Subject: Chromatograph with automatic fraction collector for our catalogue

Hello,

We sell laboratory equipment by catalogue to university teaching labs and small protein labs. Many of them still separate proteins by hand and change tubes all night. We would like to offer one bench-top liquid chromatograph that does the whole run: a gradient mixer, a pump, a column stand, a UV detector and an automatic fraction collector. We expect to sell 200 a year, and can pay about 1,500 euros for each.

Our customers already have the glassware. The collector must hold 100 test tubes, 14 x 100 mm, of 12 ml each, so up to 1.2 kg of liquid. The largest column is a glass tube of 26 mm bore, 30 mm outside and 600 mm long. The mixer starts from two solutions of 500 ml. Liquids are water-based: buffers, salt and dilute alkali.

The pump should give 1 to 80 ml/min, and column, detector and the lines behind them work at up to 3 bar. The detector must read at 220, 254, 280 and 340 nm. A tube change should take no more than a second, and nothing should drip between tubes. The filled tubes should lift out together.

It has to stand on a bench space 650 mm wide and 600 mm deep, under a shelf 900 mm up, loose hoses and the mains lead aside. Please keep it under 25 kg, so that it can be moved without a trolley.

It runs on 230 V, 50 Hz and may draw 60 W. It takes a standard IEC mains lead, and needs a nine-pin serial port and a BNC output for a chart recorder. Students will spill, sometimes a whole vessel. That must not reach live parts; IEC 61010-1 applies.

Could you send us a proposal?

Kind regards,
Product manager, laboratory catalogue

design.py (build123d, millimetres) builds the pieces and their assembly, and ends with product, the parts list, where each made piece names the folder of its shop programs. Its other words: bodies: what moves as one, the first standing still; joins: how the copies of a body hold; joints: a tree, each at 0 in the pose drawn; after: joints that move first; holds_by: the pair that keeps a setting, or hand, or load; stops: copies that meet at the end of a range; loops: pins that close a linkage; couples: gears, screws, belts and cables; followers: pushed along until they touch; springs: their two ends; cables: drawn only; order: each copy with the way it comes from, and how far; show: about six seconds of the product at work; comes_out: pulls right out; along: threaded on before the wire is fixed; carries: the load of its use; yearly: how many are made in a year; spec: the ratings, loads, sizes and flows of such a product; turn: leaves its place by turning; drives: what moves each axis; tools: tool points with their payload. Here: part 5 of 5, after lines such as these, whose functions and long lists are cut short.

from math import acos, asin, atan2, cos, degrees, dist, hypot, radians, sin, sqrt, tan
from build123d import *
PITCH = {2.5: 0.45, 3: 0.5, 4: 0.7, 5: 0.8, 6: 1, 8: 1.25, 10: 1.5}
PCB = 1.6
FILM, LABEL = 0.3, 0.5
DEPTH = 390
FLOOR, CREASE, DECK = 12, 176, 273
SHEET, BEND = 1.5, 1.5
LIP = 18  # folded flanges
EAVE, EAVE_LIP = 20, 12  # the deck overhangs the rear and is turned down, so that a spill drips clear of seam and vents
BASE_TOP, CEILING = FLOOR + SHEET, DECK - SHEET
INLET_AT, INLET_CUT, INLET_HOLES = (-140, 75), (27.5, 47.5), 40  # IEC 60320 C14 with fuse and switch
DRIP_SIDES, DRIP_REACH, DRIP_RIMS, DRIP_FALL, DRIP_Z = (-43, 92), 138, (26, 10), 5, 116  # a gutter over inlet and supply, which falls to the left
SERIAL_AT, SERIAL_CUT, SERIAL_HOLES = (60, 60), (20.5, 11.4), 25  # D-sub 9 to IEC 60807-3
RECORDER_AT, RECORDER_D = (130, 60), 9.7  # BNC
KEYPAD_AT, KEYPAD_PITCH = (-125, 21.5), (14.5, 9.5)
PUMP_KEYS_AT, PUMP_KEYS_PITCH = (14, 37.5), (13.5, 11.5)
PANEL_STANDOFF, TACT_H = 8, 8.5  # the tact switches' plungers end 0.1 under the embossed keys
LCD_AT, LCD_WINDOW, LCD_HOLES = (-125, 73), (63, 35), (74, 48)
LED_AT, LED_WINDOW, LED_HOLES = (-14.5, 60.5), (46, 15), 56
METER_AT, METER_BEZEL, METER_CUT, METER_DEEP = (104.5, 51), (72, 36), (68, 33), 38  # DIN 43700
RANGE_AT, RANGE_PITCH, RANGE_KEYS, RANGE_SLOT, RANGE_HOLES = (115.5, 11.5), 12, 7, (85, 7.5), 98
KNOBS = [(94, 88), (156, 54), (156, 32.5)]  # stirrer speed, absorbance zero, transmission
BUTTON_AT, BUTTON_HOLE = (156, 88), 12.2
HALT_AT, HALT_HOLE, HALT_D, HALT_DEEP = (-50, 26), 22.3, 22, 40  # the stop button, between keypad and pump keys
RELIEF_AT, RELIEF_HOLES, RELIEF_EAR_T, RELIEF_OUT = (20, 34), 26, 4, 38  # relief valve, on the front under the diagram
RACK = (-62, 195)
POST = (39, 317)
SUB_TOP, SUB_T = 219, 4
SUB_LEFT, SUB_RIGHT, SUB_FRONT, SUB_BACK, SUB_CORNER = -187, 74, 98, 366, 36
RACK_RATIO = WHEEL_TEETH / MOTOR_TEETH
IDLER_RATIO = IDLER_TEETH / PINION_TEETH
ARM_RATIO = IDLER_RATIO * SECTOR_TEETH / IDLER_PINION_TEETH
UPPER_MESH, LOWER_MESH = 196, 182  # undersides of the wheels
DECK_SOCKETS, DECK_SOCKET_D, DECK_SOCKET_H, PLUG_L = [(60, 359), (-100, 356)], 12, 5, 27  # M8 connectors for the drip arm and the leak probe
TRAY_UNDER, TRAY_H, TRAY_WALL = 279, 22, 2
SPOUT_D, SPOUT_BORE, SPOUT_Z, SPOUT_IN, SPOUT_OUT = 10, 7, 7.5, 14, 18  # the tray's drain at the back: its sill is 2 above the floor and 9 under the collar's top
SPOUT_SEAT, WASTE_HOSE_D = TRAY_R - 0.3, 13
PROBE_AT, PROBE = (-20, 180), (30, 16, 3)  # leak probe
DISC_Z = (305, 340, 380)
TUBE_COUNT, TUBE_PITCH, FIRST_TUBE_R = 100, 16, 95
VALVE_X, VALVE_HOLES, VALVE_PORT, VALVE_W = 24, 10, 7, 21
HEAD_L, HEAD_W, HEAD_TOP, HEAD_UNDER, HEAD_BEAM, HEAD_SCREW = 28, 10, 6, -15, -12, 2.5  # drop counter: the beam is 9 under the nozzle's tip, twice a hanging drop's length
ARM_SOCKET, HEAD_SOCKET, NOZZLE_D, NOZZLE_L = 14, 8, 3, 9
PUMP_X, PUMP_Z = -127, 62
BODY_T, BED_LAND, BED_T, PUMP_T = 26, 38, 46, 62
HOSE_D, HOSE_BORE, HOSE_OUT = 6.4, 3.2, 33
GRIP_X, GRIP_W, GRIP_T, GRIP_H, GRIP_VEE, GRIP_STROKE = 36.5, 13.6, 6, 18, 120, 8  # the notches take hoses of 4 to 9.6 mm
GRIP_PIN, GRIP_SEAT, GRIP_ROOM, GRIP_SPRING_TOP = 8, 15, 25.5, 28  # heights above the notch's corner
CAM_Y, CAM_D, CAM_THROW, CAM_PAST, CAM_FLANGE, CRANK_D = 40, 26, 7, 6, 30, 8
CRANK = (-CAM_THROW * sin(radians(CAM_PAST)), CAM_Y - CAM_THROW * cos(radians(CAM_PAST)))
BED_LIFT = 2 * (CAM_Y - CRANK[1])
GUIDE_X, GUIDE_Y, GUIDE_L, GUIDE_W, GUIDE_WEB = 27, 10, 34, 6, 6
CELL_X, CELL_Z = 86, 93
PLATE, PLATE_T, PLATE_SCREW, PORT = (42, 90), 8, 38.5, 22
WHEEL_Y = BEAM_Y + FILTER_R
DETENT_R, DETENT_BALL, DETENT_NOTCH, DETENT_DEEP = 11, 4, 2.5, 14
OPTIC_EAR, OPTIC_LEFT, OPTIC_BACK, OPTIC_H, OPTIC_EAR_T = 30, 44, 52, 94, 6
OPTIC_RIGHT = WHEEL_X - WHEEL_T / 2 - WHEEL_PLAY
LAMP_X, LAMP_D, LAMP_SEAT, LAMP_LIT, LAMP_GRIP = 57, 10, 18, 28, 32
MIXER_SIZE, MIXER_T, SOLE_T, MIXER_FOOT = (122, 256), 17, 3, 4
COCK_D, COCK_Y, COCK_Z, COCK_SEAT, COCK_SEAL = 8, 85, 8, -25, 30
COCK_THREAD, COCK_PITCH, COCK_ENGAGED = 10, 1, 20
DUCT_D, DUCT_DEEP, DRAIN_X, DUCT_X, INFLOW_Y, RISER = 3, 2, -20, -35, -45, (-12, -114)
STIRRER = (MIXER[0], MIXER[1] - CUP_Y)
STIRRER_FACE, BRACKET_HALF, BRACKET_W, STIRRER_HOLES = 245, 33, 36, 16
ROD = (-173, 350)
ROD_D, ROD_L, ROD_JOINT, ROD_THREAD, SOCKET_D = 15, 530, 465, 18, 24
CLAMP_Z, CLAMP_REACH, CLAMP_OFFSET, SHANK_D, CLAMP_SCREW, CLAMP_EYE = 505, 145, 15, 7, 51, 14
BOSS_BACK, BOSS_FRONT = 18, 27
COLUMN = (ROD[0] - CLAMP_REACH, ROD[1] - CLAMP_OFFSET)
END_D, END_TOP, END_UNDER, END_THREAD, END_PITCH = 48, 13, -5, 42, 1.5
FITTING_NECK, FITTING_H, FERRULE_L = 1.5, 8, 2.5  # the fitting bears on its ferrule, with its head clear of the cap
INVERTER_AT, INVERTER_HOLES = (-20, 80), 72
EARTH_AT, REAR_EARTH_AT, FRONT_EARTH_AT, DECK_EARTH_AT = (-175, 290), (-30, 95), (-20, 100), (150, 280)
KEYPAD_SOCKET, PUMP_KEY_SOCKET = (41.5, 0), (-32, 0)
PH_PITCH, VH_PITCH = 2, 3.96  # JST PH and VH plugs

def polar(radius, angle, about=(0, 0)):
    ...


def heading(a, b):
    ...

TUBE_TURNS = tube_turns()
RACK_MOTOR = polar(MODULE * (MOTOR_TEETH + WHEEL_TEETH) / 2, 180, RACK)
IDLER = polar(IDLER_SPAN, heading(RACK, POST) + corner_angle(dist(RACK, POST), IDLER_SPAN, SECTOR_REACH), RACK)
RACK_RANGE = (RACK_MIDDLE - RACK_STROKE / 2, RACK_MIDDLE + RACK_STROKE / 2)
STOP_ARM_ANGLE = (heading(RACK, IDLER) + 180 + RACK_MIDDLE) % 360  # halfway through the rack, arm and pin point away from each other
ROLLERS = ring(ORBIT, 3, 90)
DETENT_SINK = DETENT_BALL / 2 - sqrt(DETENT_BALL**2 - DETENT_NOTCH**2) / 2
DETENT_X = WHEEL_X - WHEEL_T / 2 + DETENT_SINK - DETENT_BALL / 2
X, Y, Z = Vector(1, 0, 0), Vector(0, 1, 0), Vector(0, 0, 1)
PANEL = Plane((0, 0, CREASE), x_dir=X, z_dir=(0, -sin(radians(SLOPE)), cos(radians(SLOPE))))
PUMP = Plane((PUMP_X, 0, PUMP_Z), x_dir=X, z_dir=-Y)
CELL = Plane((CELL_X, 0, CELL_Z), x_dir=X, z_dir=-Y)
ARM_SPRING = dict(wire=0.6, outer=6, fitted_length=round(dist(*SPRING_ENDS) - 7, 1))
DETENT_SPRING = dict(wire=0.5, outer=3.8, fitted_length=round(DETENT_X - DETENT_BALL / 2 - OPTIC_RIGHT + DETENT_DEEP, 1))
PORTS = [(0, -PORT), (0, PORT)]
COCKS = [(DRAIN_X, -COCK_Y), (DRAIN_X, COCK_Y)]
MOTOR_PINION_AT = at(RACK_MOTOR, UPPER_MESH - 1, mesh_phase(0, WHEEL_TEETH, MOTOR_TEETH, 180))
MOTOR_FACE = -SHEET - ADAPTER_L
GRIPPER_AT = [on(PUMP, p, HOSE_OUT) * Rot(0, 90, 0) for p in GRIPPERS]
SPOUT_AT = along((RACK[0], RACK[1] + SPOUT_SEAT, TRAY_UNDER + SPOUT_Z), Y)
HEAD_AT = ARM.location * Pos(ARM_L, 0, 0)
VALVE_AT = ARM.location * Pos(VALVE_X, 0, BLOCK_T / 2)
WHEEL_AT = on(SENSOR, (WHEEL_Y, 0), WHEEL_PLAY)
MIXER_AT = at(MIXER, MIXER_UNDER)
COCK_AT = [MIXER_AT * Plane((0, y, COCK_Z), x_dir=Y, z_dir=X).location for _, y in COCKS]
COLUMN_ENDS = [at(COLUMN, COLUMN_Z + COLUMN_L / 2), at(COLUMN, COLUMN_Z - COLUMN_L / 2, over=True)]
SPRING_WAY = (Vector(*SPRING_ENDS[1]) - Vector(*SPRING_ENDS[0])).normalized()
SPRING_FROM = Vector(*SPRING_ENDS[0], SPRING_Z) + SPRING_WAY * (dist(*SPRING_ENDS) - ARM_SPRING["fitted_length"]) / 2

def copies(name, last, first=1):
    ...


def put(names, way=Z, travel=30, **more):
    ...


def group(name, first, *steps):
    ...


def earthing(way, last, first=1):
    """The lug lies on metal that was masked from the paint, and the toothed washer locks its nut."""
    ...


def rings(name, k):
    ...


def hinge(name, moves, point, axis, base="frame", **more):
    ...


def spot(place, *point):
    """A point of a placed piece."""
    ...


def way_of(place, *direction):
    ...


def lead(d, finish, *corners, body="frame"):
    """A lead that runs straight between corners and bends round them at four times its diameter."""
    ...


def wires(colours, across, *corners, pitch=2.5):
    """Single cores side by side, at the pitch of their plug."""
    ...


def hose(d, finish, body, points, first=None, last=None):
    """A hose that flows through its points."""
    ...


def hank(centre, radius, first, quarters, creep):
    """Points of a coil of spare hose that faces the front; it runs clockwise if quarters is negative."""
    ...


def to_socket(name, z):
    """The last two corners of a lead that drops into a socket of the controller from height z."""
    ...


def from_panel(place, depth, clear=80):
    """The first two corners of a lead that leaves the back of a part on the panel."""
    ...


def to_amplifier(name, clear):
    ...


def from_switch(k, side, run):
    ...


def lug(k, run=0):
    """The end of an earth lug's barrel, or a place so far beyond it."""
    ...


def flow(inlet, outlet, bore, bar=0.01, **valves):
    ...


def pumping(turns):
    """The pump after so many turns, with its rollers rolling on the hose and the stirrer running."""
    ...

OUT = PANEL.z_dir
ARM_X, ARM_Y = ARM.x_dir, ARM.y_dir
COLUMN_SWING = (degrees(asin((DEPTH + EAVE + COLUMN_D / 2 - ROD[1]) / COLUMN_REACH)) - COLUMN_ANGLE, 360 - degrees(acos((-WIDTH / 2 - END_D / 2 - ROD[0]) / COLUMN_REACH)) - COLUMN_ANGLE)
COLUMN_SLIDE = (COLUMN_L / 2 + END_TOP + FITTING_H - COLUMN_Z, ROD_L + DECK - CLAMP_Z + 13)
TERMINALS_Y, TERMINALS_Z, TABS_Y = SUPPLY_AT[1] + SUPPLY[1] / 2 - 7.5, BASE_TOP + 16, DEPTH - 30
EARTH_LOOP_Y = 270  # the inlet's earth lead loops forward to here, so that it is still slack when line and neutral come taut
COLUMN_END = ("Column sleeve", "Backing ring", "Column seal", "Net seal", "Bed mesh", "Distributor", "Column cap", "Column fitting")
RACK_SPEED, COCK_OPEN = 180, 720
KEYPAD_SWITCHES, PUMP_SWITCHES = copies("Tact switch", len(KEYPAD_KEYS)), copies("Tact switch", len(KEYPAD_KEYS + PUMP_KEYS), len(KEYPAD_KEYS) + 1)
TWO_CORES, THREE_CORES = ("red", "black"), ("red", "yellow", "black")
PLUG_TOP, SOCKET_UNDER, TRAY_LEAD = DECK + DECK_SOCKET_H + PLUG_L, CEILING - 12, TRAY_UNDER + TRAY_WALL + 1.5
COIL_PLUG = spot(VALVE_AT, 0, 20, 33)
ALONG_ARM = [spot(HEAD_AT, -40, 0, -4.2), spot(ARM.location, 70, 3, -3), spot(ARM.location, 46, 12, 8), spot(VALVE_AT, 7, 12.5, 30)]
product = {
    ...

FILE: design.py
    # The arm is set on its post, and the clamp in its boss head and on its column, by thumbscrews; they are listed as set, and the panel's keys as at rest
    "joints": [
        hinge("rack", "rack", (*RACK, SUB_TOP), -Z, range=list(RACK_RANGE)),
        hinge("rack motor", "rack rotor", (*RACK_MOTOR, SUB_TOP), -Z),
        hinge("idler", "idler", (*IDLER, LOWER_MESH), -Z),
        hinge("drip arm", "arm", (*POST, SUB_TOP), -Z, range=[turn / ARM_RATIO for turn in RACK_RANGE]),
        hinge("pump", "pump rotor", PUMP.origin, Y),
        *(hinge(f"roller {k}", f"roller {k}", PUMP.from_local_coords((*p, HOSE_OUT)), Y, "pump rotor") for k, p in enumerate(ROLLERS, 1)),
        hinge("pump lever", "lever", PUMP.from_local_coords((0, CAM_Y, BODY_T)), -Y, range=[0, 180]),
        {"name": "tube bed", "type": "slide", "on": "frame", "moves": "tube bed", "at": list(PUMP.from_local_coords((0, GUIDE_Y, BODY_T))), "axis": list(Z), "range": [-0.05, BED_LIFT + 0.05]},
        *({"name": f"gripper {k}", "type": "slide", "on": "tube bed", "moves": f"gripper {k}", "at": list(spot(place, 0, GRIP_PIN, 0)), "axis": list(Z), "range": [-GRIP_STROKE / 2, GRIP_STROKE / 2]}
          for k, place in enumerate(GRIPPER_AT, 1)),
        hinge("stirrer", "stirrer", (*STIRRER, STIRRER_FACE), Z),
        hinge("wavelength", "filter wheel", WHEEL_AT.position, X, holds_by=["Detent ball-1", "Filter wheel-1"]),
        {"name": "detent", "type": "slide", "on": "frame", "moves": "detent", "at": [DETENT_X, WHEEL_Y + DETENT_R, CELL_Z], "axis": list(X), "range": [-DETENT_SINK - 0.1, 0]},
        *({"name": name, "type": "screw", "on": "frame", "moves": f"cock {k}", "at": list(COCK_AT[k - 1].position), "axis": list(X), "pitch": COCK_PITCH, "range": [0, 360 * (COCK_ENGAGED + 0.5) / COCK_PITCH],
           "comes_out": True, "holds_by": [f"Cock seal-{k}", "Mixer base-1"]} for k, name in ((1, "outlet cock"), (2, "mixing cock"))),
        *(hinge(name, f"knob {k}", PANEL.from_local_coords(KNOBS[k - 1]), -OUT, range=[-150, 150], holds_by=[f"Potentiometer shaft-{k}", f"Potentiometer-{k}"])
          for k, name in enumerate(("stirrer speed", "absorbance zero", "transmission"), 1)),
        {"name": "column", "type": "turn-slide", "on": "frame", "moves": "column", "at": [*ROD, CLAMP_Z], "axis": list(Z), "range": {"slide": list(COLUMN_SLIDE), "turn": list(COLUMN_SWING)},
         "after": {"boss screw": 180}, "comes_out": True, "holds_by": ["Boss screw-1", "Stand rod-1"]},
        {"name": "boss screw", "type": "screw", "on": "column", "moves": "boss screw", "at": [*ROD, CLAMP_Z], "axis": list(Y), "pitch": PITCH[6], "range": [0, 360 * (BOSS_BACK - ROD_D / 2 + 0.5) / PITCH[6]], "comes_out": True},
    ],
    "stops": [*({"joint": "pump lever", "at": angle, "between": ["Lever-1", "Tube bed-1"]} for angle in (0, 180)),
              *({"joint": "rack", "at": angle, "between": ["Stop arm-1", "Stop pin-1"]} for angle in RACK_RANGE)],
    "loops": [{"type": "slot", "between": ["tube bed", "lever"], "at": list(PUMP.from_local_coords((*CRANK, BED_LAND))), "axis": list(Y), "along": list(X)}],
    "couples": [
        {"follows": "rack motor", "drive": "rack", "ratio": -RACK_RATIO, "between": ["Motor pinion-1", "Spindle wheel-1"]},
        {"follows": "idler", "drive": "rack", "ratio": -1 / IDLER_RATIO, "between": ["Idler wheel-1", "Spindle pinion-1"]},
        {"follows": "drip arm", "drive": "idler", "ratio": -IDLER_RATIO / ARM_RATIO, "between": ["Sector-1", "Idler pinion-1"]},
    ],
    "followers": [{"joint": "detent", "between": ["Detent ball-1", "Filter wheel-1"], "toward": 1},
                  *({"joint": f"gripper {k}", "between": [f"Gripper-{k}", "Pump hose-1"], "toward": -1} for k in (1, 2))],
    "springs": [
        {"copy": "Arm spring-1", "from": ["arm", list(SPRING_FROM)], "to": ["frame", list(SPRING_FROM + SPRING_WAY * ARM_SPRING["fitted_length"])]},
        {"copy": "Detent spring-1", "from": ["frame", [OPTIC_RIGHT - DETENT_DEEP, WHEEL_Y + DETENT_R, CELL_Z]], "to": ["detent", [OPTIC_RIGHT - DETENT_DEEP + DETENT_SPRING["fitted_length"], WHEEL_Y + DETENT_R, CELL_Z]]},
        *({"copy": f"Gripper spring-{k}", "from": ["tube bed", list(spot(place, 0, GRIP_SPRING_TOP, 0))], "to": [f"gripper {k}", list(spot(place, 0, GRIP_SEAT, 0))]} for k, place in enumerate(GRIPPER_AT, 1)),
    ],
    "drives": [
        {"joint": "rack", "by": ["Rack motor-1", "Rack motor shaft-1"], "rated": 1.0, "peak": 1.8, "speed": RACK_SPEED},
        {"joint": "pump", "by": ["Pump motor-1", "Pump motor shaft-1"], "rated": 0.7, "peak": 1.1, "speed": 900},
        {"joint": "stirrer", "by": ["Stirrer motor-1", "Stirrer motor shaft-1"], "rated": 0.015, "peak": 0.02, "speed": 7500},
    ],
    "tools": [{"on": "Nozzle-1", "at": list(spot(HEAD_AT, 0, 0, HEAD_TOP - NOZZLE_L)), "payload_kg": 0}, {"on": "Bottom disc-1", "at": [*RACK, DISC_Z[1]], "payload_kg": 1.2}],
    # 230 V, 2 A fuse: inlet with its two-pole switch, to the supply; earth to its own stud on the base and to the supply's case, and a strap from the base to each of rear, front and cover.
    # 24 V, 3.2 A, from the supply to the controller, where all of it first passes the stop button: pump stepper 1.5 A and rack stepper 1.2 A a phase, each by a DRV8825 and a four-core lead;
    #   stirrer motor 0.3 A and stop valve 0.13 A, each by a MOSFET with a flywheel diode; lamp inverter 0.25 A, by a MOSFET too, and from it the lamp.
    # 5 V, 0.5 A, from the controller's regulator: LCD, pump display, both key boards, stirrer knob and switch, three slot switches (tube 1 of a turn,
    #   first and last row), drop lamp and sensor in the valve's lead, leak probe, serial socket, and the amplifier, meter, range keys and two knobs, and the recorder socket by way of the controller.
    #   There a comparator makes one pulse of each drop, and an instrumentation amplifier refers the recorder's signal to ground, so that its shell and the serial port's ground may both be earthed.
    # Leads that would do harm if swapped have unlike plugs. Lamp and stirrer share JST VH 3 with 24 V on pin 1; the drip head has the only XH 6, and the stop button the only Mini-Fit.
    # The pump stops while the valve is shut, after the last tube, and when the leak probe is wet. The rear's leads are long enough for it to lie flat behind the cabinet.
    "cables": [
        *(lead(2, colour, *((INLET_AT[0] + dx, y, z) for y, z in ((TABS_Y, INLET_AT[1]), (280, INLET_AT[1]), (280, 54), (TERMINALS_Y, 54), (TERMINALS_Y, TERMINALS_Z))))
          for dx, colour in ((9, "brown plastic"), (0, "blue plastic"), (-9, "green plastic"))),
        lead(2, "green plastic", (INLET_AT[0] - 9, TABS_Y, INLET_AT[1]), (INLET_AT[0] - 9, 335, INLET_AT[1]), (INLET_AT[0] - 9, 335, 100), (INLET_AT[0] - 9, EARTH_LOOP_Y, 100), (EARTH_AT[0], EARTH_LOOP_Y, 100), lug(0, 32), lug(0)),
        lead(2, "green plastic", lug(1), lug(1, 14), lug(1, 14) + Z * 160, lug(4, 68), lug(4)),
        lead(2, "green plastic", lug(2), lug(2, 12), lug(2, 12) + Z * 40, lug(5, 30), lug(5)),
        lead(2, "green plastic", lug(3), lug(3, 50), lug(3, 50) + Z * 150, lug(6, 25) - Z * 60, lug(6, 25), lug(6)),
        *(lead(2, colour, (x, TERMINALS_Y, TERMINALS_Z), (x, TERMINALS_Y, z), *(Vector(*c) + Y * dy for c in to_socket("supply", z))) for colour, x, z, dy in (("red plastic", -100, 68, -2), ("black plastic", -91, 62, 2))),

        lead(4, "grey plastic", PUMP.from_local_coords((0, 34, MOTOR_FACE - 50)), PUMP.from_local_coords((0, 55, MOTOR_FACE - 50)), *to_socket("pump motor", PUMP_Z + 55)),
        lead(4, "grey plastic", (RACK_MOTOR[0], RACK_MOTOR[1] - 27, SUB_TOP + 34), (RACK_MOTOR[0] - 20, 84, SUB_TOP + 34), (RACK_MOTOR[0] - 20, 84, 140), *to_socket("rack motor", 140)),
        lead(2, "grey plastic", *from_switch(0, 1, 45), *to_socket("home", 130)),
        lead(2, "grey plastic", *from_switch(1, -1, 60), *to_socket("first", 120)),
        lead(2, "grey plastic", *from_switch(2, 1, 42), *to_socket("last", 110)),
        # The valve's lead hangs in a bow behind the rack, which gives it slack for the arm's whole swing
        {"d": 3.5, "finish": "black rubber", "through": [["arm", list(COIL_PLUG), list(ARM_Y)], ["arm", list(COIL_PLUG + ARM_Y * 11 - Z * 12), list(-Z)], ["frame", [61, 314, 430], [0, 0.7, -1]], ["frame", [66, 376, 365], [0, 0, -1]],
                                                          ["frame", [*DECK_SOCKETS[0], PLUG_TOP], list(-Z)]]},
        lead(3.5, "grey plastic", (*DECK_SOCKETS[0], SOCKET_UNDER), (*DECK_SOCKETS[0], 150), *to_socket("head", 100)),
        hose(2, "black rubber", "frame", [(PROBE_AT[0] - PROBE[0] / 2, PROBE_AT[1], TRAY_LEAD), (-43, 184, 287), (-46, 196, 291), (-50, 214, 287), (-64, 245, TRAY_LEAD), (-70, 284, TRAY_LEAD + 2),
                                          (-70, 300, 286), (-70, 310, 295.5), (-70, 319, TRAY_UNDER + TRAY_H + 2), (-72, 338, 310), (-81, 351, 322), (-93, 356, 322), (*DECK_SOCKETS[1], PLUG_TOP)], -X, -Z),
        lead(2, "grey plastic", (*DECK_SOCKETS[1], SOCKET_UNDER), (*DECK_SOCKETS[1], 240), (DECK_SOCKETS[1][0], SUB_BACK + 6, 230), (DECK_SOCKETS[1][0], SUB_BACK + 6, 195), (20, 320, 90), *to_socket("leak", 90)),
        *(hose(0.8, "black plastic", "arm", [spot(HEAD_AT, *p) + Z * dz for p in start] + [p + Z * dz for p in ALONG_ARM], way, -ARM_X) for dz in (-0.6, 0.6) for start, way in (
            ([(-HEAD_L / 2 - 1, 0, HEAD_BEAM)], -ARM_X),
            ([(HEAD_L / 2 + 1, 0, HEAD_BEAM), (HEAD_L / 2 + 5, 4, HEAD_BEAM), (HEAD_L / 2 + 1, 8, HEAD_BEAM), (-10, 6.5, HEAD_BEAM)], ARM_X))),
        lead(3, "grey plastic", *from_panel(LCD_AT, PANEL_STANDOFF + PCB + 7), *to_socket("lcd", 150)),
        lead(3, "grey plastic", *from_panel((KEYPAD_AT[0] + KEYPAD_SOCKET[0], KEYPAD_AT[1]), PANEL_STANDOFF + PCB), *to_socket("keypad", 110)),
        lead(3, "grey plastic", *from_panel((PUMP_KEYS_AT[0] + PUMP_KEY_SOCKET[0], PUMP_KEYS_AT[1]), PANEL_STANDOFF + PCB), *to_socket("pump keys", 120)),
        lead(3, "grey plastic", *from_panel(LED_AT, PANEL_STANDOFF + PCB + 7), *to_socket("pump display", 140)),
        *wires(THREE_CORES, X, *from_panel(KNOBS[0], SHEET + 9), *to_socket("speed", 150)),
        *wires(TWO_CORES, X, *from_panel(BUTTON_AT, 22 - FILM), *to_socket("button", 135), pitch=PH_PITCH),
        *wires(("red", "red"), X, *from_panel(HALT_AT, HALT_DEEP - FILM), *to_socket("stop", 140), pitch=4.2),
        lead(3, "black plastic", *to_socket("amplifier", 70)[::-1], *to_amplifier("controller", 100)),
        lead(2, "black plastic", *from_panel(METER_AT, METER_DEEP - FILM, 92), *to_amplifier("meter", 92)),
        lead(3, "black plastic", *from_panel(RANGE_AT, PANEL_STANDOFF + 26), *to_amplifier("range", 80)),
        *wires(THREE_CORES, PANEL.y_dir, *from_panel(KNOBS[1], SHEET + 9, 74), *to_amplifier("zero", 74)),
        *wires(THREE_CORES, PANEL.y_dir, *from_panel(KNOBS[2], SHEET + 9, 66), *to_amplifier("span", 66)),
        lead(2, "black plastic", (RECORDER_AT[0], DEPTH - 14, RECORDER_AT[1]), (RECORDER_AT[0], 320, RECORDER_AT[1]), (RECORDER_AT[0], 300, 140), *to_socket("recorder", 120)),
        lead(3, "grey plastic", (SERIAL_AT[0], DEPTH - 8, SERIAL_AT[1]), (SERIAL_AT[0], 330, SERIAL_AT[1]), (SERIAL_AT[0], 310, 140), *to_socket("serial", 130)),
        *(lead(1.4, f"{colour} plastic", (STIRRER[0] + 10 * s, STIRRER[1], STIRRER_FACE - 42), (STIRRER[0] + 10 * s, STIRRER[1], 140), *(Vector(*c) + X * VH_PITCH * s for c in to_socket("stirrer", 140)))
          for s, colour in zip((-1, 1), TWO_CORES)),
        *wires(TWO_CORES, X, (INVERTER_AT[0] - 22, INVERTER_AT[1], BASE_TOP + 22), (INVERTER_AT[0] - 22, INVERTER_AT[1], 80), *to_socket("lamp", 80), pitch=2 * VH_PITCH),
        *wires(("white", "white"), X, (INVERTER_AT[0] + 22, INVERTER_AT[1], BASE_TOP + 22), (INVERTER_AT[0] + 22, INVERTER_AT[1], 60), (LAMP_X - 15, 125, CELL_Z), (LAMP_X, 105, CELL_Z), (LAMP_X, OPTIC_BACK - LAMP_SEAT + LAMP_GRIP, CELL_Z)),
        # The tray drains over the eave into the user's waste bottle
        hose(WASTE_HOSE_D, "#d9d9cc rubber", "frame", [spot(SPOUT_AT, 0, 0, SPOUT_OUT), (RACK[0], DEPTH + 8, DECK + 12), (RACK[0], DEPTH + 43, DECK - 3), (RACK[0], DEPTH + 58, DECK - 40), (RACK[0], DEPTH + 58, 150)], Y, -Z),
        # The relief valve lets off into the user's waste bottle
        hose(5, "#d9d9cc rubber", "frame", [(RELIEF_AT[0], -RELIEF_OUT, RELIEF_AT[1]), (20, -60, 27), (21, -80, 14), (22, -105, 6)], -Y, -Y),
        # Liquid lines, as delivered. The user joins their free ends with unions: mixer, pump, relief valve, column, cell, stop valve.
        hose(3, "#d9d9cc rubber", "arm", [spot(VALVE_AT, 0, -VALVE_W / 2 - 15, VALVE_PORT), (-12, 290, 488), (-22, 265, 498), (-8, 215, 506), (14, 172, 502), spot(HEAD_AT, 0, 0, HEAD_TOP + 7)], -ARM_Y, -Z),
        hose(3, "#d9d9cc rubber", "arm", [spot(VALVE_AT, 0, VALVE_W / 2 + 15, VALVE_PORT), (74, 303, 483), (72, 328, 472), *hank((39, 334, 455), 29, 0, -10, 3.2)], ARM_Y),
        hose(2, "#e4e4e0 plastic", "column", [spot(COLUMN_ENDS[0], 0, 0, END_TOP + FITTING_H), *hank((COLUMN[0] - 22, COLUMN[1], 772), 22, 0, 11, 2.2)], Z),
        hose(2, "#e4e4e0 plastic", "column", [spot(COLUMN_ENDS[1], 0, 0, END_TOP + FITTING_H), *hank((COLUMN[0] + 8, COLUMN[1], 74), 21, 180, 11, 2.2)], -Z),
        hose(3, "black rubber", "frame", [(CELL_X, -PLATE_T - 12, CELL_Z + PORT), (76, -33, 116), (52, -42, 114), (12, -50, 111)], -Y, -X),
        hose(2.6, "#b9cdf0 plastic", "frame", [(12, -50, 111), (-10, -50, 113), (-28, -50, 118)], -X),
        hose(3, "black rubber", "frame", [(CELL_X, -PLATE_T - 12, CELL_Z - PORT), (76, -33, 74), (52, -42, 78), (11, -50, 83)], -Y, (-1, 0, 0.2)),
        hose(2.6, "#b9cdf0 plastic", "frame", [(11, -50, 83), (-5, -50, 88), (-20, -50, 96)], (-1, 0, 0.2)),
    ],
    "order": [
        group("base", "Base-1", put(copies("Base nut", 2), X), put(copies("Base nut", 4, 3), -X), put(copies("Base nut", 8, 5)),
              put(copies("Board standoff", 6) + copies("Inverter stud", 2) + copies("Earth stud", 4), -Z), put(copies("Foot", 4), -Z), put(copies("Foot screw", 4), -Z),
              *earthing(Z, 2), put(["Power supply-1", "Lamp inverter-1", "Controller board-1"], Z, 40), put(copies("Supply screw", 2), -Z), put(copies("Inverter nut", 2) + copies("Board screw", 6))),
        group("pump drive", ["Pump motor-1", "Pump motor shaft-1"], put("Pump coupling-1", -Y), put("Hub set screw-3", X), put("Pump adapter-1", -Y, 40), put(copies("Pump motor screw", 4), Y, 70)),
        group("filter wheel", "Filter wheel-1", put(copies("UV filter", 4), X)),
        group("optics", "Optical block-1", put("UV lamp-1", Y, 55), put("Lamp set screw-1", -X), put(["Wheel axle-1", "Detent spring-1"], X), put("Detent ball-1", X), put("@filter wheel", X), put("Sensor plate-1", X),
              put(copies("Sensor screw", 4), X), put(["Photodiode-1", *copies("Board spacer", 4)], X), put("Amplifier board-1", X), put(copies("Amplifier screw", 4), X)),
        group("cell", "Cell plate-1", put(copies("Cell seal", 2), Y), put("Flow cell-1", Y), put("Cell yoke-1", Y), put(copies("Yoke screw", 4), Y), put(copies("Cell fitting", 2), -Y)),
        group("keypad", "Keypad board-1", put(KEYPAD_SWITCHES, OUT)), group("pump keys", "Pump key board-1", put(PUMP_SWITCHES, OUT)),
        group("front", "Front-1", put(copies("Front nut", 2), X), put(copies("Front nut", 4, 3), -X), put(copies("Front nut", 7, 5)),
              put(copies("Key standoff", 6) + copies("Display standoff", 8), OUT), put(copies("Optics stud", 2) + ["Earth stud-6"], -Y), *earthing(Y, 6, 6), put("Overlay-1", OUT), put("Diagram plate-1", -Y),
              put("Relief valve-1", -Y), put(copies("Relief screw", 2), -Y), put(copies("Relief nut", 2), Y),
              put("@keypad", -OUT), put("@pump keys", -OUT), put(["LCD-1", "Pump display-1"], -OUT), put(["Range switch-1", *copies("Range key", RANGE_KEYS)], -OUT),
              put(copies("Key board screw", 6) + copies("Display screw", 6) + copies("Range screw", 2), -OUT, 40), put(["Panel meter-1", "Meter window-1"], OUT, 50),
              *(put([f"Potentiometer-{k}", f"Potentiometer shaft-{k}"], -OUT) for k in (1, 2, 3)), put(copies("Potentiometer nut", 3), OUT), put(copies("Panel knob", 3), OUT),
              put(["Stirrer switch-1", "Stirrer button-1"], OUT), put("Switch nut-1", -OUT),
              put(["Stop switch-1", "Stop button-1"], OUT, 50), put("Stop nut-1", -OUT, 50),
              put("@pump drive", Y), put(copies("Adapter screw", 3), -Y), put("@optics", Y, 40), put(copies("Optics nut", 2), Y, 60), put("@cell", -Y, 40), put(copies("Plate screw", 2), -Y),
              put("Shield-1", X, 25), put(copies("Shield screw", 2), X)),  # the shield goes on when the amplifier's leads are plugged in
        group("rear", "Rear-1", put(copies("Rear nut", 2), X), put(copies("Rear nut", 4, 3), -X), put(copies("Rear nut", 7, 5)), put(["Earth stud-5", "Mains inlet-1", "Serial socket-1", "Recorder socket-1"], Y, 40),
              put(copies("Inlet screw", 2) + copies("Jack post", 2), Y), put(copies("Socket nut", 2) + copies("Jack nut", 2) + ["Recorder nut-1"], -Y), *earthing(-Y, 5, 5),
              put("Inlet hood-1", Y), put(copies("Hood screw", 2), Y), put("Drip shield-1", -Y), put(copies("Hood nut", 2), -Y, 15)),
        group("spindle", "Spindle housing-1", put(rings("Spindle bearing", 1), Z, 60), put("Bearing spacer-1", Z, 60), put(rings("Spindle bearing", 2)), put("Bearing cap-1"), put(copies("Cap screw", 3)),
              put("Spindle-1", Z, 100), put("Drive pin-1", X)),
        group("post", "Post housing-1", put("Post bush-1", -Z), put("Post bush-2"), put("Post-1", Z, 100), put("Post collar-1", Z, 220), put("Hub set screw-2", Y)),
        group("spindle wheel", "Spindle wheel-1", put("Vane-1")),
        group("sector", "Sector-1", put("Spring post-1"), put("Anchor nut-1", -Z)),
        # The idler's pinion is pressed in with a tooth toward the wheel's timing hole. Setting pins hold the three wheels at tube 1 until the spindle's pinion is pinned.
        group("idler", "Idler wheel-1", put("Idler pinion-1"), put("Stop pin-1", -Z)),
        group("collector", "Subplate-1", put("Rod socket-1"), put(["Socket dowel-1", "Socket screw-1"], -Z), put("@spindle", Z, 60), put("@post", Z, 40), put(copies("Housing screw", 7), Z, 70),
              put(["Rack motor-1", "Rack motor shaft-1"], Z, 40), put(copies("Rack motor screw", 4) + copies("Slot switch", 3) + ["Idler stud-1", "Spring post-2"], -Z), put(copies("Switch screw", 6), -Z), put("Idler washer-1"), put(["Idler nut-1", "Anchor nut-2"]),
              put("Motor pinion-1", -Z), put("Hub set screw-1", way_of(MOTOR_PINION_AT, 1, 0, 0), 12), put("@spindle wheel", -Z, 50), put("Wheel pin-1", X),
              put("@sector", -Z), put("Wheel pin-2", ARM_Y), put("Arm spring-1", -Z.cross(SPRING_WAY), 12), put("@idler", -Z), put("Idler clip-1", -X, 15),
              put("Spindle pinion-1", -Z), put("Stop arm-1", -Z), put("Wheel pin-3", (*polar(1, STOP_ARM_ANGLE + 90), 0))),
        group("magnet carrier", "Magnet carrier-1", put(copies("Magnet", 2))),
        group("stirrer", "Stirrer bracket-1", put(["Stirrer motor-1", "Stirrer motor shaft-1"], -Z), put(copies("Stirrer screw", 2)), put("@magnet carrier"), put("Carrier set screw-1", X, 8)),
        group("top", "Cover-1", put(copies("Deck stud", 6) + ["Earth stud-7"] + copies("Grommet", 2)), *earthing(-Z, 7, 7), put(["Arm socket-1", "Probe socket-1", "Deck insert-1", *copies("Pillar", 4)], -Z),
              put(copies("Deck socket nut", 2)), put("@stirrer", -Z), put(copies("Stirrer nut", 2), -Z), put("@collector", -Z, 300), put(copies("Subplate screw", 4), -Z)),
        {"put": ["@base"]}, put("@front", Z, 60), put(copies("Base screw", 3), -Z, 8), *earthing(Z, 3, 3), put("@top", Z, 280), put(copies("Cover screw", 4), -X), put(copies("Cover screw", 10, 7), X),
        # The leads of the deck are plugged in through the open back. The rear closes the cabinet: it goes in under the eave's lip, up, and forward. It comes off first for service.
        *earthing(Z, 4, 4), {"put": ["@rear"], "path": [list(Y * (LIP - 2)), list(-Z * (EAVE_LIP - 1)), list(Y * (DRIP_REACH + EAVE))]},
        put(copies("Base screw", 6, 4), -Z, 8), put(copies("Cover screw", 6, 5), -X), put(copies("Cover screw", 12, 11), X),
        *(group(f"roller {k}", f"Roller pin-{k}", put(rings("Roller bearing", 2 * k - 1), Y), put(f"Roller-{k}", -Y), put(rings("Roller bearing", 2 * k), -Y)) for k in (1, 2, 3)),
        group("rotor", "Pump shaft-1", put("Rotor cheek-1", Y, 40), *(put(f"@roller {k}", -Y, 40) for k in (1, 2, 3)), put("Rotor cheek-2", -Y)),
        group("eccentric", "Eccentric-1", put("Crank pin-1", -Y)),
        group("pump front", "Pump front-1", put(rings("Pump bearing", 2), Y)),
        group("tube bed", "Tube bed-1", put(copies("Gripper spring", 2), -Z, 40), put(copies("Gripper", 2), -Z), put("Gripper pin-1", -X), put("Gripper pin-2", X), put("Pump label-1", -Y)),
        group("pump head", "Pump body-1", put(rings("Pump bearing", 1), -Y), put(copies("Pump dowel", 2), -Y), put("@rotor", -Y, 40), put("Pump hose-1", Z, 130), put("@eccentric", Y, 50),
              put("Lever-1", X, 60), put("Lever knob-1", X), put("@tube bed", -Y, 40), put(copies("Bed shoe", 2), Y), put(copies("Bed screw", 4), Y, 40),
              put("@pump front", -Y, 40), put(copies("Pump screw", 2), Y, 40)),
        put("@pump head", -Y), put(copies("Pump thumbscrew", 2), -Y, 80),
        group("tray", "Tray-1", put("Tray collar-1"), put("Tray spout-1", Y), put(copies("Tray foot", 6), -Z)),
        group("rack", "Rack hub-1", put("Bottom disc-1", Z, 100), put(copies("Hub screw", 3) + copies("Lower pillar", 3)), put(copies("Rack foot", 3), -Z), put("Middle disc-1", Z, 60), put(copies("Upper pillar", 3)),
              put("Top disc-1"), put(copies("Rack screw", 3) + ["Rack knob-1"])),
        group("dust cover", "Dust cover wall-1", put("Dust cover lid-1"), put("Dust cover ear-1", (*polar(1, heading(RACK, POST)), 0))),
        put("@tray", Z, 220), put(["Leak probe-1", "Probe plug-1"]), put("@rack", Z, 60), put(copies("Test tube", TUBE_COUNT), Z, 90), put("@dust cover", Z, 140),
        group("arm", "Arm block-1", put(["Stop valve-1", "Valve coil-1", "Valve nut-1"]), put(copies("Valve screw", 2), -Z), put("Hose barb-1", -ARM_Y), put("Hose barb-2", ARM_Y),
              put("Arm rod-1", ARM_X), put("Arm set screw-1", ARM_Y), put("Drip head-1", ARM_X), put(["Head set screw-1", "Nozzle-1"]), put(["Nozzle screw-1", "Drop lamp-1"], ARM_X), put("Drop sensor-1", -ARM_X, 10)),
        put("@arm"), put("Arm thumbscrew-1", ARM_Y, 12), put("Arm plug-1"),
        *(group(f"cock {k}", f"Cock needle-{k}", put(f"Cock seal-{k}", -X, 65), put(f"Cock knob-{k}", X)) for k in (1, 2)),
        group("mixer", "Mixer base-1", put("Mixer sole-1", -Z), put(copies("Mixer foot", 4), -Z), put(copies("Cup", 2)), put("@cock 1", X, 100), put("@cock 2", X, 100), put("Outlet barb-1", -Y)),
        put("@mixer"), put("Stir bar-1", Z, 100), put(copies("Cup lid", 2)),
        group("column", ["Clamp shank-1", "Clamp jaw-1", "Clamp nut-1", *copies("Prong sleeve", 3)], put("Column glass-1", Z, 420),
              *(put(f"{name}-{k}", way, 50) for k, way in ((1, Z), (2, -Z)) for name in COLUMN_END)),
        put("Stand rod-1"), put("Rod extension-1"), put("Boss head-1", Z, 320), put("Boss screw-1", Y), put("@column", -X, 110), put("Boss screw-2", -Y),
    ],
    "show": [
        {"move": {"pump lever": 180, "outlet cock": COCK_OPEN, "mixing cock": COCK_OPEN}, "seconds": 0.6},
        {"move": {"pump lever": 0, "wavelength": 90}, "seconds": 0.5},
        *(step for k in (1, 2) for step in ({"move": pumping(k), "seconds": 0.5, "steady": True}, {"move": {"rack": TUBE_TURNS[k]}, "seconds": 0.15})),
        {"move": {"rack": TUBE_TURNS[66]}, "seconds": (TUBE_TURNS[66] - TUBE_TURNS[2]) / RACK_SPEED, "steady": True},
        {"move": pumping(3), "seconds": 0.5, "steady": True},
    ],
    "carries": [{"on": ["Bottom disc-1"], "newtons": 12}, {"on": ["Mixer base-1"], "newtons": 10}, {"on": ["Column glass-1"], "newtons": 3.5}],
    "spec": {
        "grams": 20000,
        "volts": 230, "watts": 60,
        "mates": [["Pump adapter-1", "NEMA 23"], ["Subplate-1", "NEMA 17"]],
        "flows": [
            flow(spot(MIXER_AT, *COCKS[1], MIXER_T - 2), spot(MIXER_AT, DUCT_X, INFLOW_Y, MIXER_T - 2), 1, open={"mixing cock": COCK_OPEN}, shut={"mixing cock": 0}),
            flow(spot(MIXER_AT, *COCKS[0], MIXER_T - 2), spot(MIXER_AT, RISER[0], -MIXER_SIZE[1] / 2 - 14, COCK_Z), 1, open={"outlet cock": COCK_OPEN}, shut={"outlet cock": 0}),
            flow(spot(SPOUT_AT, 0, 0, 1 - SPOUT_IN), spot(SPOUT_AT, 0, 0, SPOUT_OUT - 1), SPOUT_BORE - 1),
            flow(*(spot(end, 0, 0, END_TOP + 2) for end in COLUMN_ENDS), 1, bar=3),
            flow(*(spot(CELL.location, *port, PLATE_T + 11) for port in PORTS), 0.5, bar=3),
            flow(*(spot(VALVE_AT, 0, s * (VALVE_W / 2 + 14), VALVE_PORT) for s in (1, -1)), 1, bar=3),
        ],
    },
}
